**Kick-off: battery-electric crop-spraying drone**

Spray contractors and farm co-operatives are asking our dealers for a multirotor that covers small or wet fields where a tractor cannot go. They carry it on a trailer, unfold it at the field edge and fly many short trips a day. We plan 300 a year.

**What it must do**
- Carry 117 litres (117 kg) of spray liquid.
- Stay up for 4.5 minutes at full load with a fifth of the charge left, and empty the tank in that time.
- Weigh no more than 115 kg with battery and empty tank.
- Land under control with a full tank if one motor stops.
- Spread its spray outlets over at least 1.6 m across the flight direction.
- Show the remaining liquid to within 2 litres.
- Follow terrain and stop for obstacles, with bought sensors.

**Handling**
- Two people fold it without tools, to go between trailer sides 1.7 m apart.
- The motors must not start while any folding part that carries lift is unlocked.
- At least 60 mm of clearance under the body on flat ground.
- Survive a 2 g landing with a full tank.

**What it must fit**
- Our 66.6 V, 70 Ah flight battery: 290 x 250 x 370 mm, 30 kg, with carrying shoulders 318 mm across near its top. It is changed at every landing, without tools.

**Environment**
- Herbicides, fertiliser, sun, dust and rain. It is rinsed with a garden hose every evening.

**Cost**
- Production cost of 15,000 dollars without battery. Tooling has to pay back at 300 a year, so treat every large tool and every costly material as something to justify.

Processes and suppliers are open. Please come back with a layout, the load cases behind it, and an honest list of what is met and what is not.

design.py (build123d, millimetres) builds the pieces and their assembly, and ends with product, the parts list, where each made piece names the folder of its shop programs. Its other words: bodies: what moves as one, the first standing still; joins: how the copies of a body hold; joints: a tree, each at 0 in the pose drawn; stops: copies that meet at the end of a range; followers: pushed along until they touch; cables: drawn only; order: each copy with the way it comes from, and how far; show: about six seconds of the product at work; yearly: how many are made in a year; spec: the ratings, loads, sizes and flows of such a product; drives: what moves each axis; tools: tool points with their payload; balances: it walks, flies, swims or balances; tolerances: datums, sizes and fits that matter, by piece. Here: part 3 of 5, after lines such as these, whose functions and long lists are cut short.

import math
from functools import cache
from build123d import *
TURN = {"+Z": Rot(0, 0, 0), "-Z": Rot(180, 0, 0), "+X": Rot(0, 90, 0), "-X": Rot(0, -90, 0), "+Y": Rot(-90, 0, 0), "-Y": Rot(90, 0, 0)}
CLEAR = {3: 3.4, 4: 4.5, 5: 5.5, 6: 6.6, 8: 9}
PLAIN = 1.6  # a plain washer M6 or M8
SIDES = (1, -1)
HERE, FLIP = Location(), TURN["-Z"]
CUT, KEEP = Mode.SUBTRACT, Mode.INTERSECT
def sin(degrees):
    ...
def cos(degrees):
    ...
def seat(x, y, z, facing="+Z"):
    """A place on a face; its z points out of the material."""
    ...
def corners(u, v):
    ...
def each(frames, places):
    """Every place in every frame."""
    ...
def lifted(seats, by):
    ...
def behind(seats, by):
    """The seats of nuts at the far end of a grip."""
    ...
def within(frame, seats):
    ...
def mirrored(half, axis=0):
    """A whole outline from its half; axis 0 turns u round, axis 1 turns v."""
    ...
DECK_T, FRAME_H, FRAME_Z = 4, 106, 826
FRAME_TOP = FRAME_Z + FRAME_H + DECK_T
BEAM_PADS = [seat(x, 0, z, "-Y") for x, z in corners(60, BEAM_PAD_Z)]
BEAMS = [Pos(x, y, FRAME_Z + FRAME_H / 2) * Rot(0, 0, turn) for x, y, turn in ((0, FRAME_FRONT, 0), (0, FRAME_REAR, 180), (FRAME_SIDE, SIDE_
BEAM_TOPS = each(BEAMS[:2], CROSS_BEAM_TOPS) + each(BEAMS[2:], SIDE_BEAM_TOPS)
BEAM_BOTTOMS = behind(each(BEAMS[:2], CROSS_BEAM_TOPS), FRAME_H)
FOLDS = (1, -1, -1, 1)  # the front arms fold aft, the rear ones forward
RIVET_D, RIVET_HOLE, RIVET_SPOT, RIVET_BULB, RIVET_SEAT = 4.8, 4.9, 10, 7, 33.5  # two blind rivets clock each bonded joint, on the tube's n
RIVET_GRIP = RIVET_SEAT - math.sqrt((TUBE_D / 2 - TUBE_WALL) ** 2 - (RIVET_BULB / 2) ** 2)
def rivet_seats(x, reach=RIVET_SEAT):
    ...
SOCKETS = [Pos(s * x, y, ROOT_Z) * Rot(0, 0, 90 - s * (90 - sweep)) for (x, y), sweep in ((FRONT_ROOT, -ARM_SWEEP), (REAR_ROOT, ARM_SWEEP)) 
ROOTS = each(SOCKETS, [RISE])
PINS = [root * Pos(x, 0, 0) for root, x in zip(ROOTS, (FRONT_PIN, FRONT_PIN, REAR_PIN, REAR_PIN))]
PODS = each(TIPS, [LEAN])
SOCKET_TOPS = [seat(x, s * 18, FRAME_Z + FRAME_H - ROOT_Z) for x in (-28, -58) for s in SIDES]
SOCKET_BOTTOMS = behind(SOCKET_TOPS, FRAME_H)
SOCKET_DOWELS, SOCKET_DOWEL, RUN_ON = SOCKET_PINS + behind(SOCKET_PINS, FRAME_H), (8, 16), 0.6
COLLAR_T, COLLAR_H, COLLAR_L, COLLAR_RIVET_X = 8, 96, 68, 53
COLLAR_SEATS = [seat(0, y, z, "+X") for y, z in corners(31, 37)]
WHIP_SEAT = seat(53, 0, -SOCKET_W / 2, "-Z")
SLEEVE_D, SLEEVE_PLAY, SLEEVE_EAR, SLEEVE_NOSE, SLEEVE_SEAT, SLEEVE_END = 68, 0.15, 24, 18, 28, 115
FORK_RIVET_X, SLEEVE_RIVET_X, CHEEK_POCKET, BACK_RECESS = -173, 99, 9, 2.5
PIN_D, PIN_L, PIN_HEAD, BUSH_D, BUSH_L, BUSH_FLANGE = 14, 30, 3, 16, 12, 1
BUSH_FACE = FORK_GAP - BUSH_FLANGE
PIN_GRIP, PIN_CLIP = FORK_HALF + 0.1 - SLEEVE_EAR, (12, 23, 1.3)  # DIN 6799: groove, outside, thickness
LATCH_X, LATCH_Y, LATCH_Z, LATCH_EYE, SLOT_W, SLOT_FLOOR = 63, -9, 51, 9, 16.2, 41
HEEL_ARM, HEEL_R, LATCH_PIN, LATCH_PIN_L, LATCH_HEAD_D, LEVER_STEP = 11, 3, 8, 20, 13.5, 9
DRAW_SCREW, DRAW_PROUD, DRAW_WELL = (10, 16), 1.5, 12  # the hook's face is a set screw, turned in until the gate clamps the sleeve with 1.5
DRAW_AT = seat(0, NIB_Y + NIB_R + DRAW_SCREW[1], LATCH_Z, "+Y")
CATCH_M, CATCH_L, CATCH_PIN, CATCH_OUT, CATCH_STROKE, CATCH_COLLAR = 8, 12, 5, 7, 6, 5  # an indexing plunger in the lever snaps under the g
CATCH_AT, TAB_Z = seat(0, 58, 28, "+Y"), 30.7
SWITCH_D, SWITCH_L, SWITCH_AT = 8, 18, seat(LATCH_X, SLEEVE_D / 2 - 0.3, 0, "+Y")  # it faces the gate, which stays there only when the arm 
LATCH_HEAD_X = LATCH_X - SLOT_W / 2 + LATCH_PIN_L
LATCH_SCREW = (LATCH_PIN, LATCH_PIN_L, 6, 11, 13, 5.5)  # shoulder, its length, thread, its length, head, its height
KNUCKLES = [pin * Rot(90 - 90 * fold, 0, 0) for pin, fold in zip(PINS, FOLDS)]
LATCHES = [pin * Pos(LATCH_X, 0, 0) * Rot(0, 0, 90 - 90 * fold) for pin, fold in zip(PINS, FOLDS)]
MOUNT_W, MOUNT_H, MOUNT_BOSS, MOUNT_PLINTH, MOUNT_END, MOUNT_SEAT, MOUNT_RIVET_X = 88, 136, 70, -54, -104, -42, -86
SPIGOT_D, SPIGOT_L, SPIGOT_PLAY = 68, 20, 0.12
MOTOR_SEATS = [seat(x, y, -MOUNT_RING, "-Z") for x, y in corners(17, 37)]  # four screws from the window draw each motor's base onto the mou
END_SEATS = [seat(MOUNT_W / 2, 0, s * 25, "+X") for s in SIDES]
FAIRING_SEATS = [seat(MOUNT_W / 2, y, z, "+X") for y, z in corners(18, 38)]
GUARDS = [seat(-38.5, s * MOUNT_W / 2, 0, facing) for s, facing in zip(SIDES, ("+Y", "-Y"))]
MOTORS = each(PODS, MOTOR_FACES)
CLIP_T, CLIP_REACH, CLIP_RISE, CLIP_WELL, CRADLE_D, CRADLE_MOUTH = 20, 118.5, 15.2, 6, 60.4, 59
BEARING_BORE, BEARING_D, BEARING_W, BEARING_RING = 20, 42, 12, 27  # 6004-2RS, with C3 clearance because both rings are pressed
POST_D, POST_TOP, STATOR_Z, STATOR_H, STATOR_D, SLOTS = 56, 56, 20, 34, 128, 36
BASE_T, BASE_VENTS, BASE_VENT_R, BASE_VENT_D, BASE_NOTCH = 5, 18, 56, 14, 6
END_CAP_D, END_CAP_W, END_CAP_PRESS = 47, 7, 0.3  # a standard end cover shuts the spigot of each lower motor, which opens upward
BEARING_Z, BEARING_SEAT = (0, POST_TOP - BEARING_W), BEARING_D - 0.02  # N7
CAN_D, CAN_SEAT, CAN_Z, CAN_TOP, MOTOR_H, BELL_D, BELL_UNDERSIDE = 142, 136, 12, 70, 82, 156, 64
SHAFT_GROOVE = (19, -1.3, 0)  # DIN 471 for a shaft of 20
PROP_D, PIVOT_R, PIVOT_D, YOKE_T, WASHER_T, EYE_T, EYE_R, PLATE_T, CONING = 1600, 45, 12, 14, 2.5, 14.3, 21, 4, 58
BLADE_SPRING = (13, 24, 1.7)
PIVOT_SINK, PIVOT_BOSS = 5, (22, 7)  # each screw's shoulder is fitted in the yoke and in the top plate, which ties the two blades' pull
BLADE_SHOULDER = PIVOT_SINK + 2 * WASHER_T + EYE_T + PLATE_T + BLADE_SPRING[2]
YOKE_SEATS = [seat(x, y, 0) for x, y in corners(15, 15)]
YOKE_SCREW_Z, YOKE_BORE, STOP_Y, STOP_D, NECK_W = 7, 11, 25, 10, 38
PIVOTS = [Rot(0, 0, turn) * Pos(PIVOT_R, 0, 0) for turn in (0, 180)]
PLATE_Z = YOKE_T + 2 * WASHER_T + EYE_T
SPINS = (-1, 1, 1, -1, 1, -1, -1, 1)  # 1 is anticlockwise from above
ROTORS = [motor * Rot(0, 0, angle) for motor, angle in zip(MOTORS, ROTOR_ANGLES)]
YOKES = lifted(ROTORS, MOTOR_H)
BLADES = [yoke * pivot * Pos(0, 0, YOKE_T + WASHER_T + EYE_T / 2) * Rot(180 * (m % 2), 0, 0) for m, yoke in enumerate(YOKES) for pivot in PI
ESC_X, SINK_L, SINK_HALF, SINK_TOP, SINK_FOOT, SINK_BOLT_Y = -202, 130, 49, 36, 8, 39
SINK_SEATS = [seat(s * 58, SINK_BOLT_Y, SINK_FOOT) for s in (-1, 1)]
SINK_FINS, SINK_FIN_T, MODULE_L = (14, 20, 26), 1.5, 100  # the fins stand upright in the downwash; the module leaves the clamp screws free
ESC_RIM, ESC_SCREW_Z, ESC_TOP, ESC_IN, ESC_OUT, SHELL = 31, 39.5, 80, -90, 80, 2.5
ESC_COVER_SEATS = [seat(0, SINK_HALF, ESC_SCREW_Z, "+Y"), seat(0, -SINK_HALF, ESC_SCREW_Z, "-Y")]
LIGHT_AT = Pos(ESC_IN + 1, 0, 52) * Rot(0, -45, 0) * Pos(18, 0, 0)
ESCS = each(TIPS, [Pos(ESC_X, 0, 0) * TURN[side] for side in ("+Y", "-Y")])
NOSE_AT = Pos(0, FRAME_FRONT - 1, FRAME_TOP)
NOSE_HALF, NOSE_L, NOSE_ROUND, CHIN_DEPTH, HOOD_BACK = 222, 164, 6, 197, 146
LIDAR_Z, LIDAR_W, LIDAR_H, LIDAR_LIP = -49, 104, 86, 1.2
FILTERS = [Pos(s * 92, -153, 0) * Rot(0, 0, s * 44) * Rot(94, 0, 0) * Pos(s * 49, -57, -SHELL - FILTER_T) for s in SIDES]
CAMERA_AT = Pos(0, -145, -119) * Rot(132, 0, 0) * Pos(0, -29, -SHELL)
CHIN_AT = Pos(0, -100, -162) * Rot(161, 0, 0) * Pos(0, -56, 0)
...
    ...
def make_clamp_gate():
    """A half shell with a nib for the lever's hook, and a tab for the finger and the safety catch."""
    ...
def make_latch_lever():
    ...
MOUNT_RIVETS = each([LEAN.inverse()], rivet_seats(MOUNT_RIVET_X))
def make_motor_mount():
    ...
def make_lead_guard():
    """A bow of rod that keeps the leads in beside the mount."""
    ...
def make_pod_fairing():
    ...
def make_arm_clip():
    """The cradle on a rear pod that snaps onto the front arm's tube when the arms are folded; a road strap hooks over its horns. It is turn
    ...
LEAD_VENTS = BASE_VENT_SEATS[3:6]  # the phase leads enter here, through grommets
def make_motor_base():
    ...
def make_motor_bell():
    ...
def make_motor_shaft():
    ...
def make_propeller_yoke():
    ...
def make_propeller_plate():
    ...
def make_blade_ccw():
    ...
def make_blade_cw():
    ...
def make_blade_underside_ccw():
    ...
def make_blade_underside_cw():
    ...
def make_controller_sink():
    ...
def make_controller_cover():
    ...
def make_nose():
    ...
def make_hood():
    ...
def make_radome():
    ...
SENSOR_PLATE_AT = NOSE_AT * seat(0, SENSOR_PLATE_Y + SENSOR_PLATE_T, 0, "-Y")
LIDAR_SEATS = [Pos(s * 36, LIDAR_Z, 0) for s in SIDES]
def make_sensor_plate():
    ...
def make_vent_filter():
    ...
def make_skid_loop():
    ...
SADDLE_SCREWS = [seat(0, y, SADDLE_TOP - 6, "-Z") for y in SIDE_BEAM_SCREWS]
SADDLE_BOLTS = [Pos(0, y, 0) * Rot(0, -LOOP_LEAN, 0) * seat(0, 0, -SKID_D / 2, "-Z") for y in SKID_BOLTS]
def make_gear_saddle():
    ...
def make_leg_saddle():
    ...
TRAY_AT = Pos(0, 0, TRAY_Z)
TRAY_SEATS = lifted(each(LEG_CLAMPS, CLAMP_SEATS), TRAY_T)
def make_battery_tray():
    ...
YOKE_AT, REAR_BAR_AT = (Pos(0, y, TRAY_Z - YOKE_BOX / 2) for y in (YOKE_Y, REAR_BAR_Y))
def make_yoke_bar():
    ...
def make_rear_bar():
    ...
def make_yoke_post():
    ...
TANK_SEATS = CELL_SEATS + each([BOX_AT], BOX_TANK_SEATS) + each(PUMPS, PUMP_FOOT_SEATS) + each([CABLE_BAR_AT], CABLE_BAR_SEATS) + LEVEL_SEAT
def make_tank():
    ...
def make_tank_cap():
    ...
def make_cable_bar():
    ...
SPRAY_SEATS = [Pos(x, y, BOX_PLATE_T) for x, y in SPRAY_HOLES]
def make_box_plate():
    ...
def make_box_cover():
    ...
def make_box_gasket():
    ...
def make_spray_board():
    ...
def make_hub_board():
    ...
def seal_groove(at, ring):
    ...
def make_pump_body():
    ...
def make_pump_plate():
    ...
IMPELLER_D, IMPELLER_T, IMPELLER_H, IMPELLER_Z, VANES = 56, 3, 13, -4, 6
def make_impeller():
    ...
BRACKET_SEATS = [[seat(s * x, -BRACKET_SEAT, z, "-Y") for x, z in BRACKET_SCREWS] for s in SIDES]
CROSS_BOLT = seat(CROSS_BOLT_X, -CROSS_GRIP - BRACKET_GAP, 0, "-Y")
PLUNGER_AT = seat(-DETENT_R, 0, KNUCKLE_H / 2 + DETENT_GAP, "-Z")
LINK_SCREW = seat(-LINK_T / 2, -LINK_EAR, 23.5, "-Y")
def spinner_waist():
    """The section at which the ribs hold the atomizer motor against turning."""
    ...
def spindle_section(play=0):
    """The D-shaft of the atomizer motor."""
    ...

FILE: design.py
def disc_skin():
    with BuildPart() as skin:
        peg([HERE], DISC_D, 0, 2.5)
        taper(HERE, 10, 0, DISC_HUB, 1)
        peg([HERE], SPINDLE_D, SPINDLE_FLAT, DISC_HUB, CUT)
        with BuildSketch(Plane.XY.offset(2.5)):
            with PolarLocations(20, DISC_RIBS):
                Rectangle(16, 1.4)
        extrude(amount=2.8)
    return skin.part


def make_atomizer_disc():
    with BuildPart() as disc:
        add(disc_skin())
        extrude(spindle_section(), SPINDLE_FLAT, mode=CUT)
    return disc.part


def make_bus_bar():
    with BuildPart() as bar:
        slab(Plane.XY, oblong(BUS_L, BUS_W, 4), 0, BUS_T)
        drill([Pos(x, 0, BUS_T) for x in BUS_BOLTS], CLEAR[6], BUS_T)
        drill([Pos(x, 0, BUS_T) for x in BUS_LUGS], 6, BUS_T)
    return bar.part


def make_battery_latch():
    """A quarter-turn button whose nose swings over the battery's shoulder."""
    with BuildPart() as button:
        slab(Plane.XY, oblong(BUTTON_HUB + BUTTON_TAIL, BUTTON_W, 8, u=(BUTTON_TAIL - BUTTON_HUB) / 2), 0, BUTTON_T)
        slab(Plane.XY, oblong(BUTTON_NOSE + BUTTON_TAIL, BUTTON_W, 8, u=(BUTTON_TAIL - BUTTON_NOSE) / 2), SHOULDER_T + 0.5, BUTTON_T)
        for x, d in ((0, LATCH_PIN + 0.1), (CLICK_R, BUTTON_DETENT[0]), (-BUTTON_STOP_R, BUTTON_STOP[0])):
            drill([Pos(x, 0, BUTTON_T)], d, BUTTON_T)
    return button.part


def make_battery_guide():
    """One of eight rails through both decks, whose cones lead the battery in from 10 mm aside."""
    with BuildPart() as guide:
        spun(GUIDE_PROFILE)
        tap([FLIP], 5, 14)
    return guide.part


# ---- Standard parts

CAP_HEADS = {5: 8.5, 6: 10, 8: 13}
BUTTON_HEADS = {3: (5.7, 1.65), 4: (7.6, 2.2), 5: (9.5, 2.75), 6: (10.5, 3.3)}
PAN_HEADS = {3.5: (6.6, 2.9), 4.2: (8, 3.4), 5.5: (10.4, 4.5)}
NUTS = {"ISO10511 M4": (4, 7, 3.2, 5), "ISO7040 M6": (6, 10, 5.2, 7), "ISO7040 M8": (8, 13, 6.8, 9.2), "ISO4035 M12": (12, 18, 6, 6)}


def hexagon(across, z0, z1, mode=Mode.ADD, at=HERE):
    slab(Plane(at), [(across / math.sqrt(3) * cos(a), across / math.sqrt(3) * sin(a)) for a in range(0, 360, 60)], z0, z1, mode)


def union(at, hose):
    """A hose tail with the union nut that grips the hose on it."""
    peg([at], hose - 2, -2, 4)
    hexagon(hose + (5 if hose > 12 else 4), 4, UNION_L, at=at)


@cache
def make_screw(name):
    standard, size = name.split()
    d, length = (float(n) for n in size.lstrip("M").split("x"))
    with BuildPart() as screw:
        if standard == "ISO4762":
            r, high = CAP_HEADS[d] / 2, d
            head = [(r, 0), (r, 0.9 * high), (r - 0.1 * high, high)]
        else:
            across, high = (PAN_HEADS if standard == "TAPPING" else BUTTON_HEADS)[d]
            head = [(across / 2, 0), (across / 2, 0.3 * high), (0.38 * across, 0.75 * high), (0.24 * across, high)]
        spun([(0, -length), (0.4 * d, -length), (d / 2, 0.1 * d - length), (d / 2, 0), *head, (0, high)])
        hexagon((0.8 if standard == "ISO4762" else 0.6) * d, 0.45 * high, high, CUT)
    return screw.part


@cache
def make_nut(name):
    d, across, body, high = NUTS[name]
    with BuildPart() as nut:
        hexagon(across, 0, body)
        peg([HERE], 0.9 * across, 0, high)
        peg([HERE], d, 0, high, CUT)
    return nut.part


def make_ring(inside, outside, high):
    with BuildPart() as ring:
        spun([(inside / 2, 0), (outside / 2, 0), (outside / 2, high), (inside / 2, high)])
    return ring.part


def make_o_ring(inside, cord):
    with BuildPart() as ring:
        Torus((inside + cord) / 2, cord / 2)
    return ring.part


def make_spacer(m, length, stud):
    with BuildPart() as spacer:
        hexagon(m + 3 if m > 3 else 5, 0, length)
        peg([HERE], m, -stud, 0)
        drill([Pos(0, 0, length)], m, min(12, length - 3))
    return spacer.part


def make_shoulder_screw(d, shoulder, m, thread_length, head, high):
    """ISO 7379."""
    with BuildPart() as screw:
        end = -shoulder - thread_length
        spun([(0, end), (m / 2, end), (m / 2, -shoulder), (d / 2 - 0.02, -shoulder), (d / 2 - 0.02, 0), (head / 2, 0), (head / 2, high - 1), (head / 2 - 1, high), (0, high)])
        hexagon(d / 2, 0.45 * high, high, CUT)
    return screw.part


def make_set_screw(d, length):
    """ISO 4026."""
    with BuildPart() as screw:
        spun([(0, -length), (0.44 * d, -length), (d / 2, 0.06 * d - length), (d / 2, 0), (0, 0)])
        hexagon(d / 2, -0.6 * d, 0, CUT)
    return screw.part


def make_dowel(d, length):
    """ISO 2338."""
    with BuildPart() as dowel:
        spun([(0, 0), (0.4 * d, 0), (d / 2, 0.1 * d), (d / 2, length - 0.1 * d), (0.4 * d, length), (0, length)])
    return dowel.part


def make_blind_rivet():
    r, bulb = RIVET_D / 2, RIVET_BULB / 2
    with BuildPart() as rivet:
        spun([(0, -RIVET_GRIP - 5), (r, -RIVET_GRIP - 5), (bulb, -RIVET_GRIP - 2), (bulb, -RIVET_GRIP), (r, -RIVET_GRIP), (r, 0), (4.75, 0), (4.75, 0.5), (2, 1.5), (0, 1.5)])
    return rivet.part


def make_leg_clamp():
    with BuildPart() as clamp:
        with BuildLine() as path:
            bow = CenterArc((0, 0), CLAMP_HALF, -90, 180)
            Line((-CLAMP_REACH, -CLAMP_HALF), bow @ 0)
            Line(bow @ 1, (-CLAMP_REACH, CLAMP_HALF))
        with BuildSketch(Plane((-CLAMP_REACH, -CLAMP_HALF, 0), z_dir=(1, 0, 0))):
            Circle(CLAMP_ROD / 2)
        sweep(path=path.wire())
    return clamp.part


def make_insulated_stud(head, high, length):
    with BuildPart() as stud:
        spun([(0, -length), (3, -length), (3, 0), (head / 2, 0), (head / 2, high, 2), (0, high)])
        hexagon(4, high - 3, high, CUT)
    return stud.part


def make_flanged_screw(length):
    """ISO 7380-2: the flange spreads the load on acetal, or covers a wide hole."""
    with BuildPart() as screw:
        add(make_screw(f"ISO7380 M6x{length}"))
        spun([(3, 0), (6.8, 0), (6.8, 1.2), (3, 1.2)])
    return screw.part


def make_bearing_cap():
    r = (END_CAP_D + END_CAP_PRESS) / 2
    with BuildPart() as cap:
        spun([(0, 0), (r - 0.5, 0), (r, 0.5), (r, END_CAP_W - 1), (r - 0.5, END_CAP_W), (r - 2, END_CAP_W), (r - 2, 1.5), (0, 1.5)])
    return cap.part


def make_circlip():
    with BuildPart() as clip:
        spun([(SHAFT_GROOVE[0] / 2, -1.2), (12.3, -1.2), (12.3, 0), (SHAFT_GROOVE[0] / 2, 0)])
        block([Pos(11, 0, 0)], (6, 2, 2), -1.5, CUT)
    return clip.part


def make_pin_clip():
    inside, outside, high = PIN_CLIP
    with BuildPart() as clip:
        add(make_ring(inside, outside, high))
        block([Pos(outside / 2, 0, 0)], (outside, 0.85 * inside, high), mode=CUT)
    return clip.part


def make_hinge_bush():
    r = (BUSH_D + 0.04) / 2  # s7, for an H7 seat
    with BuildPart() as bush:
        spun([(PIN_D / 2, 0), (11, 0), (11, BUSH_FLANGE), (r, BUSH_FLANGE), (r, BUSH_L), (PIN_D / 2, BUSH_L)])
    return bush.part


def make_filler_neck():
    with BuildPart() as neck:
        spun([(FILLER_BORE / 2, 0), (46, 0), (46, 4), (FILLER_D / 2, 7), (FILLER_D / 2, FILLER_H), (34, FILLER_H), (34, 7), (FILLER_BORE / 2, 3)])
    return neck.part


def make_filler_basket():
    """It rests on the cone in the filler neck."""
    with BuildPart() as basket:
        spun([(0, -70), (24, -70), (29, 3), (FILLER_BORE / 2, 3), (33.6, 6.6), (33.6, 9), (28, 9), (28, 3), (23, -69), (0, -69)])
        block([Rot(0, 0, turn) for turn in range(0, 180, 20)], (FILLER_BORE, 4, 60), -64, CUT)
    return basket.part


def make_outlet_spigot():
    r, (root, width) = SEAL_BORE / 2 - 0.1, SEAL_GROOVE
    with BuildPart() as spigot:
        spun([(OUTLET_BORE / 2, 0), (25, 0), (25, 4), (r, 4), (r, SEAL_Z + 3.4), (r - 0.6, SEAL_Z + 4), (OUTLET_BORE / 2, SEAL_Z + 4)])
        groove(root, SEAL_Z - width / 2, SEAL_Z + width / 2)
    return spigot.part


def make_grommet(hole, wall=DECK_T, shut=False):
    """A rubber ring that snaps into a hole."""
    r = hole / 2
    with BuildPart() as grommet:
        spun([(r - 2, -1.5), (r, -1.5), (r + 0.8, -0.5), (r + 0.8, 0), (r, 0), (r, wall), (r + 1.5, wall), (r + 1.5, wall + 1.5), (r - 2, wall + 1.5)])
        if shut:
            peg([HERE], hole, wall + 0.5, wall + 1.5)
    return grommet.part


def make_cable_entry(holes):
    """A split rubber block that fills a notch in the spray box's rim and grips its cables."""
    with BuildPart() as entry:
        slab(Plane.XY, ENTRY_NOTCH, -4, 0)
        for start, end in ((-5.5, -4), (0, 1.5)):
            slab(Plane.XY, oblong(2 * ENTRY_HALF + 4, ENTRY_H + 2, 0, v=ENTRY_H / 2 + 1), start, end)
        for u, d in holes:
            drill([Pos(u, ENTRY_LEVEL, 1.5)], d, 7)
    return entry.part


def make_tank_insert():
    with BuildPart() as insert:
        spun([(3, 0), (8, 0), (8, -INSERT_FLANGE), (INSERT_D / 2, -INSERT_FLANGE), (INSERT_D / 2, 2.5 - INSERT_L), (INSERT_D / 2 - 1, -INSERT_L), (0, -INSERT_L), (0, -INSERT_THREAD), (3, -INSERT_THREAD)])
    return insert.part


# ---- Bought units

def make_stator():
    top = STATOR_Z + STATOR_H
    with BuildPart() as stator:
        spun([(POST_D / 2, STATOR_Z), (43, STATOR_Z), (43, top), (POST_D / 2, top)])
        spun([(61.5, STATOR_Z), (STATOR_D / 2, STATOR_Z), (STATOR_D / 2, top), (61.5, top)])
        block([Rot(0, 0, 360 / SLOTS * k) * Pos(52, 0, 0) for k in range(SLOTS)], (20, 6.5, STATOR_H + 12), STATOR_Z - 6)  # wound teeth
    return stator.part


def make_magnet_ring():
    with BuildPart() as ring:
        gap = STATOR_D / 2 + 0.6
        spun([(CAN_SEAT / 2, CAN_Z), (CAN_D / 2, CAN_Z), (CAN_D / 2, 16), (CAN_D / 2 - 1, 16), (CAN_D / 2 - 1, 19), (CAN_D / 2, 19), (CAN_D / 2, CAN_TOP), (CAN_SEAT / 2, CAN_TOP), (CAN_SEAT / 2, STATOR_Z + STATOR_H), (gap, STATOR_Z + STATOR_H), (gap, STATOR_Z), (CAN_SEAT / 2, STATOR_Z)])
    return ring.part


def make_power_module():
    with BuildPart() as module:
        slab(Plane.XY, oblong(MODULE_L, 80, 4), 0, 14)
        peg([seat(-46, y, 20, "+X") for y in (-28, -9, 9, 28)], 18, 0, 38)  # link capacitors
    return module.part


def make_arm_switch():
    with BuildPart() as switch:
        peg([HERE], SWITCH_D, -SWITCH_L, 0)
    return switch.part


def make_safety_catch():
    with BuildPart() as catch:
        peg([HERE], CATCH_M, -CATCH_L, 0)
        hexagon(10, 0, CATCH_COLLAR)
        peg([HERE], CATCH_PIN + 0.1, -CATCH_L, CATCH_COLLAR, CUT)
        peg([HERE], CATCH_PIN + 1.1, -CATCH_L, 2 + CATCH_STROKE - CATCH_L, CUT)
    return catch.part


def make_catch_pin():
    r, tip = CATCH_PIN / 2, -CATCH_L - CATCH_OUT
    with BuildPart() as pin:
        spun([(0, tip), (r - 1, tip), (r, tip + 1), (r, CATCH_COLLAR), (6, CATCH_COLLAR), (5, CATCH_COLLAR + 4), (7, CATCH_COLLAR + 7), (7, CATCH_COLLAR + 9, 1), (0, CATCH_COLLAR + 9)])
        peg([HERE], CATCH_PIN + 1, -CATCH_L, 2 - CATCH_L)
    return pin.part


def make_hub_resin():
    with BuildPart() as resin:
        slab(Plane.XY, oblong(HUB_BOARD[0] + 4, HUB_BOARD[1] + 4, 3), -HUB_RESIN, BOARD_T + HUB_RESIN)
        block([HERE], (*HUB_BOARD, BOARD_T), mode=CUT)
        peg([Pos(x, y, 0) for x, y in HUB_HOLES], 8, -HUB_RESIN, BOARD_T + HUB_RESIN, CUT)
    return resin.part


def make_arm_light():
    with BuildPart() as light:
        slab(Plane.XY, oblong(15, 72, 3), 0, 3)
        peg([Pos(0, y, 0) for y in (-22, 0, 22)], 9, 3, 4.5)
    return light.part


def make_plain_unit(size, radius=3):
    with BuildPart() as unit:
        slab(Plane.XY, oblong(*size[:2], radius), 0, size[2])
    return unit.part


def make_cased_unit(size, hole=CLEAR[4], fins=0):
    """A sealed case with an ear at each end."""
    with BuildPart() as unit:
        slab(Plane.XY, oblong(*size[:2], 4), 0, size[2])
        slab(Plane.XY, oblong(size[0] + 24, 14, 3), 0, 3)
        drill(lifted(unit_seats(size[0]), 3), hole, 3)
        if fins:
            block([Pos(7 * (k - (fins - 1) / 2), 0, 0) for k in range(fins)], (4, size[1], 7), size[2] - 7, CUT)
    return unit.part


def make_lidar():
    with BuildPart() as lidar:
        slab(Plane.XY, oblong(LIDAR_W - 2, LIDAR_H - 2, 4, v=LIDAR_Z), 0, NOSE_L + SENSOR_PLATE_Y - 2)
        drill(behind(LIDAR_SEATS, 0), 4, 8)
    return lidar.part


def make_camera():
    with BuildPart() as camera:
        slab(Plane.XY, oblong(52, 44, 4), -18, 0)
        peg([HERE], 20, 0, 3)
    return camera.part


def make_radar_base():
    with BuildPart() as base:
        spun([(0, 0), (RADOME_D / 2, 0), (RADOME_D / 2, RADAR_BASE - 10), (RADOME_D / 2 - SHELL - 0.25, RADAR_BASE - 10), (RADOME_D / 2 - SHELL - 0.25, RADAR_BASE), (5.1, RADAR_BASE), (5.1, 6), (0, 6)])
        drill(behind(within(Pos(0, MAST_Y, MAST_Z), RADAR_SEATS), 0), 4, 9)
    return base.part


def make_radar_head():
    with BuildPart() as head:
        peg([HERE], 10, 6, RADAR_BASE + 4)
        peg([HERE], 70, RADAR_BASE + 2, RADAR_BASE + 10)
        block([HERE], (80, 18, 88), RADAR_BASE + 10)
    return head.part


def make_rtk_antenna():
    with BuildPart() as antenna:
        spun([(0, -11), (6, -11), (6, 0), (20, 0), (17.5, 68, 3), (0, 68)])
    return antenna.part


def make_whip_antenna():
    with BuildPart() as antenna:
        spun([(0, -9), (3, -9), (3, 0), (7, 0), (7, 50), (5, 54), (4, 210, 2), (0, 210)])
    return antenna.part


LAMP_FACE = Rot(FRONT_RAKE, 0, 0) * seat(0, -34, 0, "-Y")


def make_work_lamp():
    with BuildPart() as lamp:
        slab(Plane(LAMP_FACE), oblong(58, 104, 8), 0, 34)
        peg([LAMP_FACE * Pos(s * 12, y, 0) for s in SIDES for y in (-34, -18, -2)], 11, 34, 36)
        block([Pos(0, -26, 0)], (32, 36, 44), -22)
        peg([HERE], SKID_D, -40, 40, CUT)
        drill([seat(0, -SKID_D / 2 + 1, 0, "+Y")], 8, 15)
    return lamp.part


def make_battery():
    deck, socket = FRAME_TOP - BATTERY_AT.position.Z, within(BATTERY_AT, [OUTLET_BLOCK_AT * Pos(0, 0, OUTLET_BLOCK[2])])[0]
    with BuildPart() as battery:
        slab(Plane.XY, oblong(BATTERY_W, BATTERY_L, 14), 0, BATTERY_H)
        chamfer(battery.faces().sort_by(Axis.Z)[0].edges(), 8)
        block([Pos(BATTERY_RIB * k, s * BATTERY_L / 2, 0) for k in range(-4, 5) for s in SIDES], (5, 8, socket.position.Z - 40), 20, CUT)
        slab(Plane.XY, oblong(SHOULDER_W, SHOULDER_L, 6), deck, deck + SHOULDER_T)
        block([socket * Pos(0, 6, 0)], (OUTLET_BLOCK[0], OUTLET_BLOCK[1] + 12, 44), PLUG_FLOAT)
        block(each([socket], [Pos(s * 28, 0, 0) for s in SIDES]), (30, 4, 20), PLUG_FLOAT - 20)  # blades
        slab(SIDE_VIEW, mirrored([(125, BATTERY_H), (100, BATTERY_H + 46, 12)]), -14, 14)  # handle
        slab(SIDE_VIEW, mirrored([(100, BATTERY_H), (86, BATTERY_H + 30, 6)]), -14, 14, CUT)
    return battery.part


def make_battery_socket():
    with BuildPart() as socket:
        block([HERE], OUTLET_BLOCK)
        block([Pos(s * 28, 0, OUTLET_BLOCK[2]) for s in SIDES], (34, 7, 24), -24, CUT)
        drill(within(OUTLET_BLOCK_AT, OUTLET_BLOCK_SEATS), 5, 12)
        drill(within(OUTLET_BLOCK_AT, each(BUSES, [Pos(x, 0, 0) for x in BUS_BOLTS])), 6, 10)
    return socket.part


def make_load_cell():
    with BuildPart() as cell:
        slab(Plane.XY, oblong(24, CELL_ENDS[1] - CELL_ENDS[0], 2, v=sum(CELL_ENDS) / 2), 0, CELL_T)
        drill([Pos(0, -27, CELL_T)], 16, CELL_T)
        drill([Pos(0, 0, CELL_T)], 6, CELL_T)
        drill([Pos(0, y, CELL_T) for y in CELL_SCREWS], SENSOR_CLEAR, CELL_T)
    return cell.part


def make_pump_motor():
    with BuildPart() as case:
        r = PUMP_MOTOR_D / 2
        spun([(5.1, 0), (11, 0), (11, PUMP_PLATE_T), (r, PUMP_PLATE_T), (r, 30), (r - 3, 32), (r - 3, 44), (r, 46), (r, PUMP_PLATE_T + PUMP_MOTOR_L, 4), (0, PUMP_PLATE_T + PUMP_MOTOR_L), (0, 30), (5.1, 30)])
        drill(behind(PUMP_MOTOR_SEATS, -PUMP_PLATE_T), 4, 8)
        seal_groove(seat(0, 0, PUMP_PLATE_T, "-Z"), MOTOR_SEAL)
    return case.part


def make_pump_shaft():
    with BuildPart() as shaft:
        peg([HERE], 10, IMPELLER_Z, 30)
        peg([HERE], 8, IMPELLER_Z - 10, IMPELLER_Z)
    return shaft.part


def make_hose_barb():
    with BuildPart() as barb:
        hexagon(17, 0, 6)
        peg([HERE], 12, -9, 0)
        union(Pos(0, 0, 6), HOSE_D)
        peg([HERE], 7, -9, 6 + UNION_L, CUT)
    return barb.part


def make_drain_plug():
    """Its strainer reaches past the inlet, so that all the liquid goes through it."""
    with BuildPart() as plug:
        spun([(0, -12), (8, -12), (8, -STRAINER_L), (11.1, -STRAINER_L), (11.1, 4 - STRAINER_L), (9, 4 - STRAINER_L), (9, -12), (DRAIN_THREAD / 2, -12), (DRAIN_THREAD / 2, 0), (24, 0), (24, 16, 5), (0, 16)])
        block([Rot(0, 0, turn) for turn in range(0, 180, 45)], (20, 4, STRAINER_L - 22), 7 - STRAINER_L, CUT)
    return plug.part


def make_flowmeter():
    with BuildPart() as meter:
        slab(END_VIEW, oblong(56, 80, 8, v=20), -28, 28)
        for x, y in corners(28, 13):
            union(seat(x, y, 40, "+X" if x > 0 else "-X"), HOSE_D)
        peg([ALONG_X], BOOM_D, -30, 30, CUT)
    return meter.part


def make_hose_clip():
    with BuildPart() as clip:
        peg([ALONG_X], BOOM_D + 9, -7, 7)
        peg([seat(0, 0, -HOSE_EYE, "+X")], 25, -7, 7)
        block([HERE], (14, 8, 8), BOOM_D / 2 + 2)
        peg([ALONG_X], BOOM_D, -7, 7, CUT)
        peg([seat(0, 0, -HOSE_EYE, "+X")], 20, -7, 7, CUT)
    return clip.part


def make_hose_tee():
    with BuildPart() as tee:
        with BuildSketch(END_VIEW):
            SlotCenterToCenter(2 * TEE_HALF, HOSE_D)
        extrude(amount=8, both=True)
        union(seat(-8, 0, 0, "-X") * Rot(0, 0, 30), HOSE_D)
        for s in SIDES:
            union(seat(8, s * TEE_HALF, 0, "+X"), BRANCH_D)
    return tee.part


def make_spray_valve():
    with BuildPart() as valve:
        slab(Plane.XY, oblong(*VALVE_SIZE[:2], 3), 0, VALVE_SIZE[2])
        union(VALVE_INLET, BRANCH_D)
    return valve.part


def make_plunger(d, length, ball, out, travel):
    with BuildPart() as plunger:
        peg([HERE], d, -length, 0)
        block([HERE], (d, 1.5, 2), -length, CUT)
        drill([HERE], ball + 0.1, ball - out + travel)
    return plunger.part


def make_ball(d, out):
    with BuildPart() as ball:
        with Locations((0, 0, out - d / 2)):
            Sphere(d / 2)
    return ball.part


def make_spinner_motor():
    with BuildPart() as case:
        spun([(SPINDLE_D / 2 + 0.1, SPINNER_Z), (SPINNER_D / 2, SPINNER_Z), (SPINNER_D / 2, SPINNER_Z + SPINNER_L), (0, SPINNER_Z + SPINNER_L), (0, 50), (SPINDLE_D / 2 + 0.1, 50)])
        for z in SPINNER_RIBS:
            extrude(Plane.XY.offset(z) * (outline(oblong(SPINNER_D + 2, SPINNER_D + 2)) - spinner_waist()), RIB_T / 2, both=True, mode=CUT)
    return case.part


def make_spinner_shaft():
    with BuildPart() as shaft:
        extrude(Plane.XY.offset(1) * spindle_section(0.05), SPINDLE_FLAT)
        peg([HERE], SPINDLE_D - 0.1, SPINDLE_FLAT + 1, 50)
        peg([HERE], 8, DISC_HUB, DISC_HUB + 3)
        peg([HERE], 4, -6, 1)
    return shaft.part


def make_plug_clip():
    with BuildPart() as clip:
        slab(Plane.XY, oblong(24, 30, 3, v=6), 0, 4)
        slab(SIDE_VIEW, oblong(PLUG_PITCH + 22, PLUG_STANDOFF + 11, 8, PLUG_OFFSET, (PLUG_STANDOFF + 11) / 2), 8 - PLUG_RISE, 18 - PLUG_RISE)
        drill([seat(PLUG_OFFSET + s * PLUG_PITCH / 2, PLUG_RISE, PLUG_STANDOFF, "+Y") for s in SIDES], 16, PLUG_RISE)
        drill([Pos(0, 0, 4)], CLEAR[6], 4)
    return clip.part


def make_round_plug():
    with BuildPart() as plug:
        spun([(0, -42), (5, -42), (8, -28), (8, -8), (10, -8), (10, 8), (8, 8), (8, 28), (5, 42), (0, 42)])
    return plug.part


# ---- Where the copies stand

FRONT_PODS, REAR_PODS = PODS[:2], PODS[2:]
CLIPS = [pod * Pos((MOUNT_W + CLIP_T) / 2, 0, 0) * Rot(0, 0, 90 - 90 * fold) * Pos(-CLIP_T / 2, 0, 0) for pod, fold in zip(REAR_PODS, FOLDS[2:])]
STUB_RIVETS = [at for root, pin in zip(ROOTS, PINS) for at in each([root], rivet_seats(COLLAR_RIVET_X)) + each([pin], rivet_seats(FORK_RIVET_X))]
ARM_RIVETS = [at for pin, pod in zip(PINS, PODS) for at in each([pin], rivet_seats(SLEEVE_RIVET_X)) + each([pod], MOUNT_RIVETS)]
BOOM_BOLTS = lifted(BOOMS, CLEVIS_H / 2)
CROSS_BOLTS = [at * Pos((s - 1) * CROSS_BOLT_X, 0, 0) * CROSS_BOLT for at, s in zip(BRACKETS, SIDES)]
REAR_RADAR = BEAMS[1] * BEAM_PADS[2] * Pos(60, 0, 0)
MAST_AT = NOSE_AT * Pos(0, MAST_Y, MAST_Z)
ANTENNAS = [NOSE_AT * Pos(s * ANTENNA_X, MAST_Y, ANTENNA_Z) for s in SIDES]
NOSE_SPACERS = each(BEAMS[:1], BEAM_PADS)
HOOD_SPACERS = lifted(each([NOSE_AT], HOOD_SEATS), -HOOD_SPACER)
BOARD_SPACERS = each([BOX_AT], SPRAY_SEATS) + HUB_SEATS
PLUGS = [PLUG_CLIP_AT * Pos(PLUG_OFFSET + s * PLUG_PITCH / 2, PLUG_RISE, PLUG_STANDOFF) * TURN["+Y"] for s in SIDES]
SKID_HEADS, LAMP_HEADS = (lifted(seats, SPACER_PROUD) for seats in (each(SADDLES, SADDLE_BOLTS), each(LOOPS, [LAMP_BOLT])))
YOKE_HEADS, CELL_HEADS = behind(YOKE_BOLTS, YOKE_BOX + TRAY_T), lifted(CELLS, CELL_T + CELL_SHIM + YOKE_BOX)
CAP_AT, SPIGOT_AT = lifted([TANK_AT * FILLER_AT], FILLER_H), lifted([TANK_AT * OUTLET_AT], OUTLET_H)
COVER_AT, EARS = BOX_AT * Pos(0, 0, BOX_RIM), each([BOX_AT], BOX_EAR_SEATS)

CCW_BLADES, CW_BLADES = ([at for b, at in enumerate(BLADES) if SPINS[b // 2] == hand] for hand in SIDES)

AT = {
    "Lower deck": [Pos(0, 0, FRAME_Z - DECK_T)], "Upper deck": [Pos(0, 0, FRAME_TOP - DECK_T)], "Cross beam": BEAMS[:2], "Side beam": BEAMS[2:], "Arm socket": SOCKETS, "Gear saddle": SADDLES,
    "Socket screw": lifted(each(SOCKETS, SOCKET_BOTTOMS) + each(SOCKETS, SOCKET_TOPS), DECK_T),
    "Socket dowel": lifted(each(SOCKETS, SOCKET_DOWELS), DECK_T - SOCKET_DOWEL[1]),
    "Beam screw": lifted(BEAM_BOTTOMS + BEAM_TOPS, DECK_T),
    "Saddle screw": each(SADDLES, SADDLE_SCREWS),
    "Battery socket": [OUTLET_BLOCK_AT], "Battery socket screw": lifted(OUTLET_BLOCK_SEATS, DECK_T), "Bus bar": BUSES, "Bus screw": each(BUSES, [Pos(x, 0, BUS_T) for x in BUS_BOLTS]), "Terminal": each(BUSES, [Pos(x, 0, BUS_T) for x in BUS_LUGS]),
    "Battery": [BATTERY_AT], "Battery guide": GUIDES, "Guide screw": behind(GUIDES, DECK_T), "Battery latch": BUTTONS, "Button screw": lifted(BUTTONS, LATCH_PIN_L), "Button nut": behind(BUTTONS, DECK_T),
    "Button stop": each(BUTTONS, [Pos(-BUTTON_STOP_R, 0, 0.5 - DECK_T)]), "Button plunger": each(BUTTONS, [BUTTON_PLUNGER_AT]), "Button ball": each(BUTTONS, [BUTTON_PLUNGER_AT]),
    **{name: [at] for name, (at, size) in DECK_UNITS.items()}, "Unit screw": lifted(DECK_UNIT_SEATS, 3),
    "Hub board": lifted([HUB_AT], BOARD_SPACER), "Hub resin": lifted([HUB_AT], BOARD_SPACER), "Spray board": lifted([BOX_AT], BOX_PLATE_T + BOARD_SPACER), "Board spacer": BOARD_SPACERS, "Board screw": lifted(BOARD_SPACERS, BOARD_SPACER + BOARD_T),
    "Deck grommet": [Pos(*hole, FRAME_TOP - DECK_T) for hole in (HUB_HOLE, SUPPLY_HOLE)], "Payload grommet": [Pos(*PAYLOAD_HOLE, FRAME_Z - DECK_T)],
    "Rear radar": [REAR_RADAR], "Rear radar screw": lifted(each([REAR_RADAR], unit_seats(108)), 3),
    "Nose spacer": NOSE_SPACERS, "Sensor plate": [SENSOR_PLATE_AT], "Sensor grommet": [SENSOR_PLATE_AT * Pos(0, CAMERA_LEAD_Z, 0)], "Sensor plate screw": lifted(NOSE_SPACERS, NOSE_SPACER + SENSOR_PLATE_T),
    "Lidar": lifted([SENSOR_PLATE_AT], SENSOR_PLATE_T), "Lidar screw": behind(each([SENSOR_PLATE_AT], LIDAR_SEATS), 0),
    "Nose": [NOSE_AT], "Camera": [NOSE_AT * CAMERA_AT], "Ground radar": [NOSE_AT * CHIN_AT], "Vent filter": each([NOSE_AT], FILTERS), "Nose screw": lifted(each([NOSE_AT], NOSE_SEATS), SHELL),
    "Hood": [NOSE_AT], "Hood spacer": HOOD_SPACERS, "Hood screw": lifted(HOOD_SPACERS, HOOD_SPACER + SHELL),
    "Radar base": [MAST_AT], "Radar head": [MAST_AT], "Radome": lifted([MAST_AT], RADAR_BASE - 10), "Radar screw": behind(each([NOSE_AT], RADAR_SEATS), SHELL), "RTK antenna": ANTENNAS, "Antenna nut": behind(ANTENNAS, SHELL),

    "Front stub": ROOTS[:2], "Rear stub": ROOTS[2:], "Root collar": ROOTS, "Collar screw": lifted(each(ROOTS, COLLAR_SEATS), COLLAR_T),
    "Hinge fork": KNUCKLES, "Hinge bush": each(KNUCKLES, lifted((HERE, FLIP), BUSH_FACE)), "Arm switch": each(KNUCKLES, [SWITCH_AT]),
    "Hinge sleeve": KNUCKLES, "Hinge pin": each(KNUCKLES, lifted((HERE, FLIP), SLEEVE_EAR + PIN_GRIP)), "Pin clip": each(KNUCKLES, [Rot(0, 0, -90) * flip * Pos(0, 0, SLEEVE_EAR - PIN_CLIP[2]) for flip in (HERE, FLIP)]),
    "Clamp gate": LATCHES, "Latch lever": LATCHES, "Draw screw": each(LATCHES, [DRAW_AT]), "Safety catch": each(LATCHES, [CATCH_AT]), "Catch pin": each(LATCHES, [CATCH_AT]),
    "Latch screw": [pin * seat(LATCH_HEAD_X, fold * LATCH_Y, s * LATCH_Z, "+X") for pin, fold in zip(PINS, FOLDS) for s in SIDES],
    "Front tube": KNUCKLES[:2], "Rear tube": KNUCKLES[2:], "Motor mount": PODS, "Lead guard": each(PODS, GUARDS),
    "Stub rivet": STUB_RIVETS, "Arm rivet": ARM_RIVETS, "Whip antenna": each(ROOTS[:2], [WHIP_SEAT]),
    "Controller sink": ESCS, "Sink screw": each(ESCS, SINK_SEATS), "Power module": lifted(ESCS, SINK_TOP), "Controller cover": ESCS, "Cover screw": lifted(each(ESCS, ESC_COVER_SEATS), SHELL + 0.25),
    "Red light": each(ESCS[:4], [LIGHT_AT]), "Green light": each(ESCS[4:], [LIGHT_AT]),
    "Pod fairing": FRONT_PODS, "Fairing screw": lifted(each(FRONT_PODS, FAIRING_SEATS), SHELL), "Arm clip": CLIPS, "Clip screw": lifted(each(REAR_PODS, END_SEATS), CLIP_T - CLIP_WELL),

    "Motor base": MOTORS, "Motor screw": each(MOTORS, MOTOR_SEATS), "Lead grommet": lifted(each(MOTORS, LEAD_VENTS), -BASE_T), "Stator": MOTORS, "Outer ring": each(MOTORS, [Pos(0, 0, z) for z in BEARING_Z]), "Inner ring": each(MOTORS, [Pos(0, 0, z) for z in BEARING_Z]),
    "Motor bell": ROTORS, "Magnet ring": ROTORS, "Motor shaft": ROTORS, "Circlip": ROTORS, "Bearing cap": lifted(MOTORS[1::2], -SPIGOT_L),
    "Propeller yoke": YOKES, "Yoke screw": lifted(each(YOKES, YOKE_SEATS), YOKE_SCREW_Z), "Propeller plate": lifted(YOKES, PLATE_Z), "Blade spring": lifted(each(YOKES, PIVOTS), PLATE_Z + PLATE_T), "Blade screw": lifted(each(YOKES, PIVOTS), YOKE_T - PIVOT_SINK + BLADE_SHOULDER),
    "Inner washer": lifted(each(YOKES, PIVOTS), YOKE_T), "Outer washer": lifted(each(YOKES, PIVOTS), PLATE_Z - WASHER_T),
    "Blade CCW": CCW_BLADES, "Blade CW": CW_BLADES, "Blade underside CCW": CCW_BLADES, "Blade underside CW": CW_BLADES,

    "Skid loop": LOOPS, "Skid bolt": SKID_HEADS, "Skid spacer": lifted(SKID_HEADS + LAMP_HEADS, -SKID_SPACER[2]), "Battery tray": [TRAY_AT],
    "Leg saddle": LEG_CLAMPS, "Leg clamp": LEG_CLAMPS, "Tray washer": TRAY_SEATS, "Tray nut": lifted(TRAY_SEATS, PLAIN),
    "Work lamp": each(LOOPS, [LAMP_AT]), "Lamp bolt": LAMP_HEADS,
    "Yoke bar": [YOKE_AT], "Rear bar": [REAR_BAR_AT], "Yoke post": [YOKE_AT * Rot(0, 0, turn) * Pos(YOKE_HALF, 0, 0) * ALONG_X for turn in (0, 180)], "Yoke washer": YOKE_HEADS + YOKE_BOLTS, "Yoke bolt": lifted(YOKE_HEADS, PLAIN), "Yoke nut": lifted(YOKE_BOLTS, PLAIN),
    "Tank": [TANK_AT], "Filler neck": [TANK_AT * FILLER_AT], "Filler basket": [TANK_AT * FILLER_AT], "Outlet spigot": SPIGOT_AT, "Tank cap": CAP_AT, "Cap gasket": lifted(CAP_AT, CAP_RECESS - CAP_GASKET[2]), "Vent valve": lifted(CAP_AT, CAP_RECESS),
    "Tank insert": TANK_SEATS, "Load cell": CELLS, "Cell screw": lifted(CELL_SEATS, CELL_T), "Cell shim": lifted(CELLS, CELL_T) + CELL_HEADS, "Level sensor": [LEVEL_AT], "Level sensor screw": lifted(LEVEL_SEATS, 3),
    "Cell bolt": lifted(CELL_HEADS, CELL_SHIM), "Yoke spacer": lifted(YOKE_HEADS + CELL_HEADS, -YOKE_SPACER[2]),
    "Box plate": [BOX_AT], "Box plate screw": lifted(each([BOX_AT], BOX_TANK_SEATS), BOX_PLATE_T), "Box gasket": lifted([BOX_AT], BOX_PLATE_T), "Box cover": [COVER_AT], "Breather": [COVER_AT * BREATHER_AT],
    **{name: [COVER_AT * at] for name, (at, holes) in ENTRIES.items()}, "Box spacer": EARS, "Box washer": lifted(EARS, GASKET_GAP + SHELL), "Box screw": lifted(EARS, GASKET_GAP + SHELL + EAR_WASHER),
    "Connector strip": [BOX_AT * Pos(0, STRIP_Y, BOX_PLATE_T)], "Strip screw": lifted(each([BOX_AT], STRIP_SEATS), 3), "Cable bar": [CABLE_BAR_AT], "Cable bar screw": lifted(each([CABLE_BAR_AT], CABLE_BAR_SEATS), CABLE_BAR_T),
    "Pump body": [PUMP_AT], "Pump plate": PUMPS, "Pump screw": lifted(each(PUMPS, PUMP_SEATS), PUMP_PLATE_T), "Pump foot screw": lifted(each(PUMPS, PUMP_FOOT_SEATS), PUMP_PLATE_T),
    "Pump motor": PUMPS, "Pump shaft": PUMPS, "Pump motor screw": behind(each(PUMPS, PUMP_MOTOR_SEATS), 0), "Impeller": behind(PUMPS, -IMPELLER_Z),
    "Pump seal": lifted(PUMPS, -0.4 * PUMP_SEAL[1]), "Outlet seal": lifted(SPIGOT_AT, SEAL_Z), "Motor seal": lifted(PUMPS, PUMP_PLATE_T + 0.4 * MOTOR_SEAL[1]), "Hose barb": each([PUMP_AT], PUMP_OUTLETS), "Drain plug": [PUMP_AT * DRAIN_AT],
    "Fuse holder": [FUSE_AT], "Fuse screw": lifted(FUSE_SEATS, 3), "Fuse nut": behind(FUSE_SEATS, TRAY_T),
    "Payload plug": [Pos(214, -400, 540) * Rot(0, -30, 0) * TURN["-Y"]], "Round plug": PLUGS, "Plug clip": [PLUG_CLIP_AT], "Plug clip screw": lifted([PLUG_CLIP_AT], 4), "Plug clip nut": behind([PLUG_CLIP_AT], TRAY_T),

    "Cross tube": [CROSS_AT], "Cross bolt": lifted(CROSS_BOLTS, PLAIN), "Cross nut": behind(CROSS_BOLTS, CROSS_GRIP + PLAIN), "Flowmeter": [CROSS_AT * Pos(170, 0, 0)], "Left bracket cap": BRACKETS[:1], "Right bracket cap": BRACKETS[1:], "Left bracket": BOOMS[:1], "Right bracket": BOOMS[1:],
    "Cross washer": CROSS_BOLTS + behind(CROSS_BOLTS, CROSS_GRIP), "Bracket screw": [at * place for at, places in zip(BRACKETS, BRACKET_SEATS) for place in places], "Ball plunger": each(BOOMS, [PLUNGER_AT]), "Plunger ball": each(BOOMS, [PLUNGER_AT]),
    "Boom knuckle": [boom * Rot(90 - 90 * s, 0, 0) for boom, s in zip(BOOMS, SIDES)], "Boom tube": BOOMS, "Boom rivet": each(BOOMS, KNUCKLE_RIVETS), "Hose tee": each(BOOMS, [TEE_AT]),
    "Boom washer": BOOM_BOLTS, "Boom bolt": lifted(BOOM_BOLTS, PLAIN), "Spring seat": behind(BOOM_BOLTS, CLEVIS_H), "Disc spring": behind(BOOM_BOLTS, CLEVIS_H + BOOM_WASHER[2]), "Boom nut": behind(BOOM_BOLTS, CLEVIS_H + BOOM_WASHER[2] + BOOM_SPRING[2]),
    "Hose clip": each(BOOMS, [Pos(x, 0, 0) for x in HOSE_CLIPS]), "Drop link": each(BOOMS, [LINK_AT]), "Link screw": each(BOOMS, [LINK_AT * LINK_SCREW]),
    "Atomizer body": ATOMIZERS, "Atomizer lid": ATOMIZERS, "Atomizer screw": each(ATOMIZERS, [seat(x, 3, z, "+Y") for x, z in KNEE_SCREWS]),
    "Atomizer cross screw": each(ATOMIZERS, [seat(CROSS_SCREW_X, CROSS_SCREW_FLOORS[0], DROP, "+Y")]),
    "Spray valve": each(ATOMIZERS, [VALVE_AT * Pos(0, 0, -VALVE_SIZE[2] / 2)]), "Atomizer motor": ATOMIZERS, "Atomizer shaft": ATOMIZERS, "Atomizer disc": ATOMIZERS, "Disc nut": behind(ATOMIZERS, 0),
}

# Screws that go into tapped metal are set with medium thread lock; all others have a lock nut or grip in plastic
SCREWS = {
    "Socket screw": "ISO7380 M6x12", "Beam screw": "ISO7380 M5x10", "Saddle screw": "ISO4762 M5x16", "Battery socket screw": "ISO7380 M5x12", "Guide screw": "ISO7380 M5x16", "Unit screw": "ISO7380 M4x8",
    "Board screw": "ISO7380 M3x6", "Rear radar screw": "ISO7380 M5x8", "Sensor plate screw": "ISO7380 M5x10", "Lidar screw": "ISO7380 M4x8", "Nose screw": "ISO7380 M4x8", "Hood screw": "ISO7380 M4x8",
    "Radar screw": "ISO7380 M4x8", "Collar screw": "ISO4762 M6x20", "Sink screw": "ISO4762 M5x16",
    "Cover screw": "ISO7380 M4x8", "Fairing screw": "ISO7380 M5x12", "Clip screw": "ISO4762 M5x20", "Motor screw": "ISO4762 M6x30", "Yoke screw": "ISO4762 M6x20", "Skid bolt": "ISO4762 M8x50",
    "Lamp bolt": "ISO4762 M8x45", "Yoke bolt": "ISO7380 M6x40", "Cell screw": "ISO4762 M6x20", "Cell bolt": "ISO4762 M6x45", "Level sensor screw": "ISO7380 M6x12", "Fuse screw": "ISO7380 M4x16",
    "Box screw": "ISO7380 M4x10", "Strip screw": "ISO7380 M4x8", "Pump screw": "ISO4762 M5x16",
    "Pump motor screw": "ISO7380 M4x8", "Plug clip screw": "ISO7380 M6x16", "Cross bolt": "ISO4762 M6x50", "Boom bolt": "ISO4762 M8x90", "Link screw": "TAPPING 4.2x22", "Atomizer screw": "TAPPING 3.5x13",
    "Atomizer cross screw": "TAPPING 3.5x38",
}
NUT_SIZES = {"Button nut": "ISO7040 M6", "Antenna nut": "ISO4035 M12", "Fuse nut": "ISO10511 M4", "Tray nut": "ISO7040 M6", "Yoke nut": "ISO7040 M6", "Boom nut": "ISO7040 M8", "Plug clip nut": "ISO7040 M6", "Cross nut": "ISO7040 M6", "Disc nut": "ISO10511 M4"}
SPACERS = {"Skid spacer": SKID_SPACER, "Yoke spacer": YOKE_SPACER, "Box spacer": (4.3, 8, GASKET_GAP)}


def copies(name, piece=None):
    """A piece at each of its places; screws and nuts are found by their names."""
    piece = piece or (make_screw(SCREWS[name]) if name in SCREWS else make_nut(NUT_SIZES[name]))
    return [at * piece for at in AT[name]]


if __name__ == "__main__":
    assembly = Compound(children=[
        AT["Lower deck"][0] * make_lower_deck(),  # Lower deck-1
        AT["Upper deck"][0] * make_upper_deck(),  # Upper deck-1
        *copies("Cross beam", make_cross_beam()),  # Cross beam
        *copies("Side beam", make_side_beam()),  # Side beam
        *copies("Arm socket", make_arm_socket()),  # Arm socket
        *copies("Gear saddle", make_gear_saddle()),  # Gear saddle
        *copies("Socket screw"),  # Socket screw
        *copies("Socket dowel", make_dowel(*SOCKET_DOWEL)),  # Socket dowel
        *copies("Beam screw"),  # Beam screw
        *copies("Saddle screw"),  # Saddle screw
        AT["Battery socket"][0] * make_battery_socket(),  # Battery socket-1
        *copies("Battery socket screw"),  # Battery socket screw
        *copies("Bus bar", make_bus_bar()),  # Bus bar
        *copies("Bus screw", make_insulated_stud(*BUS_SCREW)),  # Bus screw
        *copies("Terminal", make_insulated_stud(*TERMINAL)),  # Terminal
        AT["Battery"][0] * make_battery(),  # Battery-1
        *copies("Battery guide", make_battery_guide()),  # Battery guide
        *copies("Guide screw"),  # Guide screw
        *copies("Battery latch", make_battery_latch()),  # Battery latch
        *copies("Button stop", make_dowel(*BUTTON_STOP)),  # Button stop
        *copies("Button plunger", make_plunger(*BUTTON_DETENT)),  # Button plunger
        *copies("Button ball", make_ball(*BUTTON_DETENT[2:4])),  # Button ball
        *copies("Button screw", make_shoulder_screw(*LATCH_SCREW)),  # Button screw
        *copies("Button nut"),  # Button nut
        AT["Flight controller"][0] * make_cased_unit(DECK_UNITS["Flight controller"][1], fins=11),  # Flight controller-1
        AT["Power converter"][0] * make_cased_unit(DECK_UNITS["Power converter"][1], fins=7),  # Power converter-1
        AT["Radio"][0] * make_cased_unit(DECK_UNITS["Radio"][1]),  # Radio-1
        *copies("Unit screw"),  # Unit screw
        AT["Hub board"][0] * make_hub_board(),  # Hub board-1
        AT["Hub resin"][0] * make_hub_resin(),  # Hub resin-1
        AT["Spray board"][0] * make_spray_board(),  # Spray board-1
        *copies("Board spacer", make_spacer(3, BOARD_SPACER, DECK_T)),  # Board spacer
        *copies("Board screw"),  # Board screw
        *copies("Deck grommet", make_grommet(DECK_CABLE_D)),  # Deck grommet
        AT["Payload grommet"][0] * make_grommet(PAYLOAD_HOLE_D),  # Payload grommet-1
        AT["Rear radar"][0] * make_cased_unit((108, 56, 22), CLEAR[5]),  # Rear radar-1
        *copies("Rear radar screw"),  # Rear radar screw
        *copies("Nose spacer", make_spacer(5, NOSE_SPACER, 6)),  # Nose spacer
        AT["Sensor plate"][0] * make_sensor_plate(),  # Sensor plate-1
        AT["Sensor grommet"][0] * make_grommet(SENSOR_HOLE_D, SENSOR_PLATE_T),  # Sensor grommet-1
        *copies("Sensor plate screw"),  # Sensor plate screw
        AT["Lidar"][0] * make_lidar(),  # Lidar-1
        *copies("Lidar screw"),  # Lidar screw
        AT["Nose"][0] * make_nose(),  # Nose-1
        AT["Camera"][0] * make_camera(),  # Camera-1
        AT["Ground radar"][0] * make_plain_unit((68, 62, 3)),  # Ground radar-1
        *copies("Vent filter", make_vent_filter()),  # Vent filter
        *copies("Nose screw"),  # Nose screw
        AT["Hood"][0] * make_hood(),  # Hood-1
        *copies("Hood spacer", make_spacer(4, HOOD_SPACER, DECK_T)),  # Hood spacer
        *copies("Hood screw"),  # Hood screw
        AT["Radar base"][0] * make_radar_base(),  # Radar base-1
        AT["Radar head"][0] * make_radar_head(),  # Radar head-1
        AT["Radome"][0] * make_radome(),  # Radome-1
        *copies("Radar screw"),  # Radar screw
        *copies("RTK antenna", make_rtk_antenna()),  # RTK antenna
        *copies("Antenna nut"),  # Antenna nut
        *copies("Front stub", make_front_stub()),  # Front stub
        *copies("Rear stub", make_rear_stub()),  # Rear stub
        *copies("Root collar", make_root_collar()),  # Root collar
        *copies("Collar screw"),  # Collar screw
        *copies("Hinge fork", make_hinge_fork()),  # Hinge fork
        *copies("Hinge bush", make_hinge_bush()),  # Hinge bush
        *copies("Arm switch", make_arm_switch()),  # Arm switch
        *copies("Hinge sleeve", make_hinge_sleeve()),  # Hinge sleeve
        *copies("Hinge pin", make_hinge_pin()),  # Hinge pin
        *copies("Pin clip", make_pin_clip()),  # Pin clip
        *copies("Clamp gate", make_clamp_gate()),  # Clamp gate
        *copies("Latch lever", make_latch_lever()),  # Latch lever
        *copies("Draw screw", make_set_screw(*DRAW_SCREW)),  # Draw screw
        *copies("Safety catch", make_safety_catch()),  # Safety catch
        *copies("Catch pin", make_catch_pin()),  # Catch pin
        *copies("Latch screw", make_shoulder_screw(*LATCH_SCREW)),  # Latch screw
        *copies("Front tube", make_front_tube()),  # Front tube
        *copies("Rear tube", make_rear_tube()),  # Rear tube
        *copies("Motor mount", make_motor_mount()),  # Motor mount
        *copies("Lead guard", make_lead_guard()),  # Lead guard
        *copies("Stub rivet", make_blind_rivet()),  # Stub rivet
        *copies("Arm rivet", make_blind_rivet()),  # Arm rivet
        *copies("Whip antenna", make_whip_antenna()),  # Whip antenna
        *copies("Controller sink", make_controller_sink()),  # Controller sink
        *copies("Sink screw"),  # Sink screw
        *copies("Power module", make_power_module()),  # Power module
        *copies("Controller cover", make_controller_cover()),  # Controller cover
        *copies("Cover screw"),  # Cover screw
        *copies("Red light", make_arm_light()),  # Red light
        *copies("Green light", make_arm_light()),  # Green light
        *copies("Pod fairing", make_pod_fairing()),  # Pod fairing
        *copies("Fairing screw"),  # Fairing screw
        *copies("Arm clip", make_arm_clip()),  # Arm clip
        *copies("Clip screw"),  # Clip screw
        *copies("Motor base", make_motor_base()),  # Motor base
        *copies("Motor screw"),  # Motor screw
        *copies("Stator", make_stator()),  # Stator
        *copies("Lead grommet", make_grommet(BASE_VENT_D, BASE_T)),  # Lead grommet
        *copies("Outer ring", make_ring(BEARING_RING + 0.6, BEARING_D, BEARING_W)),  # Outer ring
        *copies("Inner ring", make_ring(BEARING_BORE, BEARING_RING, BEARING_W)),  # Inner ring
        *copies("Motor bell", make_motor_bell()),  # Motor bell
        *copies("Magnet ring", make_magnet_ring()),  # Magnet ring
        *copies("Motor shaft", make_motor_shaft()),  # Motor shaft
        *copies("Circlip", make_circlip()),  # Circlip
        *copies("Bearing cap", make_bearing_cap()),  # Bearing cap
        *copies("Propeller yoke", make_propeller_yoke()),  # Propeller yoke
        *copies("Yoke screw"),  # Yoke screw
        *copies("Propeller plate", make_propeller_plate()),  # Propeller plate
        *copies("Blade spring", make_ring(*BLADE_SPRING)),  # Blade spring
        *copies("Blade screw", make_shoulder_screw(PIVOT_D, BLADE_SHOULDER, 10, 16, 18, 9)),  # Blade screw

        *copies("Inner washer", make_ring(13, 24, WASHER_T)),  # Inner washer
        *copies("Outer washer", make_ring(13, 24, WASHER_T)),  # Outer washer
        *copies("Blade CCW", make_blade_ccw()),  # Blade CCW
        *copies("Blade CW", make_blade_cw()),  # Blade CW
        *copies("Blade underside CCW", make_blade_underside_ccw()),  # Blade underside CCW
        *copies("Blade underside CW", make_blade_underside_cw()),  # Blade underside CW
        *copies("Skid loop", make_skid_loop()),  # Skid loop
        *copies("Skid bolt"),  # Skid bolt
        *copies("Skid spacer", make_ring(*SPACERS["Skid spacer"])),  # Skid spacer
        AT["Battery tray"][0] * make_battery_tray(),  # Battery tray-1
        *copies("Leg saddle", make_leg_saddle()),  # Leg saddle
        *copies("Leg clamp", make_leg_clamp()),  # Leg clamp
        *copies("Tray washer", make_ring(6.4, 12, PLAIN)),  # Tray washer
        *copies("Tray nut"),  # Tray nut
        *copies("Work lamp", make_work_lamp()),  # Work lamp
        *copies("Lamp bolt"),  # Lamp bolt
        AT["Yoke bar"][0] * make_yoke_bar(),  # Yoke bar-1
        AT["Rear bar"][0] * make_rear_bar(),  # Rear bar-1
        *copies("Yoke post", make_yoke_post()),  # Yoke post
        *copies("Yoke washer", make_ring(6.4, 12, PLAIN)),  # Yoke washer
        *copies("Yoke bolt"),  # Yoke bolt
        *copies("Yoke nut"),  # Yoke nut
        AT["Tank"][0] * make_tank(),  # Tank-1
        AT["Filler neck"][0] * make_filler_neck(),  # Filler neck-1
        AT["Filler basket"][0] * make_filler_basket(),  # Filler basket-1
        AT["Outlet spigot"][0] * make_outlet_spigot(),  # Outlet spigot-1
        AT["Tank cap"][0] * make_tank_cap(),  # Tank cap-1
        AT["Cap gasket"][0] * make_ring(*CAP_GASKET),  # Cap gasket-1
        AT["Vent valve"][0] * make_grommet(VENT_D, CAP_TOP - CAP_RECESS, shut=True),  # Vent valve-1
        *copies("Tank insert", make_tank_insert()),  # Tank insert
        *copies("Load cell", make_load_cell()),  # Load cell
        *copies("Cell screw"),  # Cell screw
        *copies("Cell shim", make_ring(6.4, 18, CELL_SHIM)),  # Cell shim
        AT["Level sensor"][0] * make_cased_unit(LEVEL_SIZE, SENSOR_CLEAR),  # Level sensor-1
        *copies("Level sensor screw"),  # Level sensor screw
        *copies("Cell bolt"),  # Cell bolt
        *copies("Yoke spacer", make_ring(*SPACERS["Yoke spacer"])),  # Yoke spacer
        AT["Box plate"][0] * make_box_plate(),  # Box plate-1
        *copies("Box plate screw", make_flanged_screw(TANK_SCREW_L)),  # Box plate screw
        AT["Box gasket"][0] * make_box_gasket(),  # Box gasket-1
        AT["Box cover"][0] * make_box_cover(),  # Box cover-1
        AT["Breather"][0] * make_grommet(BREATHER_D, SHELL, shut=True),  # Breather-1
        AT["Left entry"][0] * make_cable_entry(ENTRIES["Left entry"][1]),  # Left entry-1
        AT["Right entry"][0] * make_cable_entry(ENTRIES["Right entry"][1]),  # Right entry-1
        AT["Lower entry"][0] * make_cable_entry(ENTRIES["Lower entry"][1]),  # Lower entry-1
        *copies("Box spacer", make_ring(*SPACERS["Box spacer"])),  # Box spacer
        *copies("Box washer", make_ring(4.3, 9, EAR_WASHER)),  # Box washer
        *copies("Box screw"),  # Box screw
        AT["Connector strip"][0] * make_cased_unit((STRIP_W - 32, STRIP_H, STRIP_D)),  # Connector strip-1
        *copies("Strip screw"),  # Strip screw
        AT["Cable bar"][0] * make_cable_bar(),  # Cable bar-1
        *copies("Cable bar screw", make_flanged_screw(TANK_SCREW_L)),  # Cable bar screw
        AT["Pump body"][0] * make_pump_body(),  # Pump body-1
        *copies("Pump plate", make_pump_plate()),  # Pump plate
        *copies("Pump screw"),  # Pump screw
        *copies("Pump foot screw", make_flanged_screw(TANK_SCREW_L)),  # Pump foot screw
        *copies("Pump motor", make_pump_motor()),  # Pump motor
        *copies("Pump shaft", make_pump_shaft()),  # Pump shaft
        *copies("Pump motor screw"),  # Pump motor screw
        *copies("Impeller", make_impeller()),  # Impeller
        *copies("Pump seal", make_o_ring(*PUMP_SEAL)),  # Pump seal
        AT["Outlet seal"][0] * make_o_ring(*OUTLET_SEAL),  # Outlet seal-1
        *copies("Motor seal", make_o_ring(*MOTOR_SEAL)),  # Motor seal
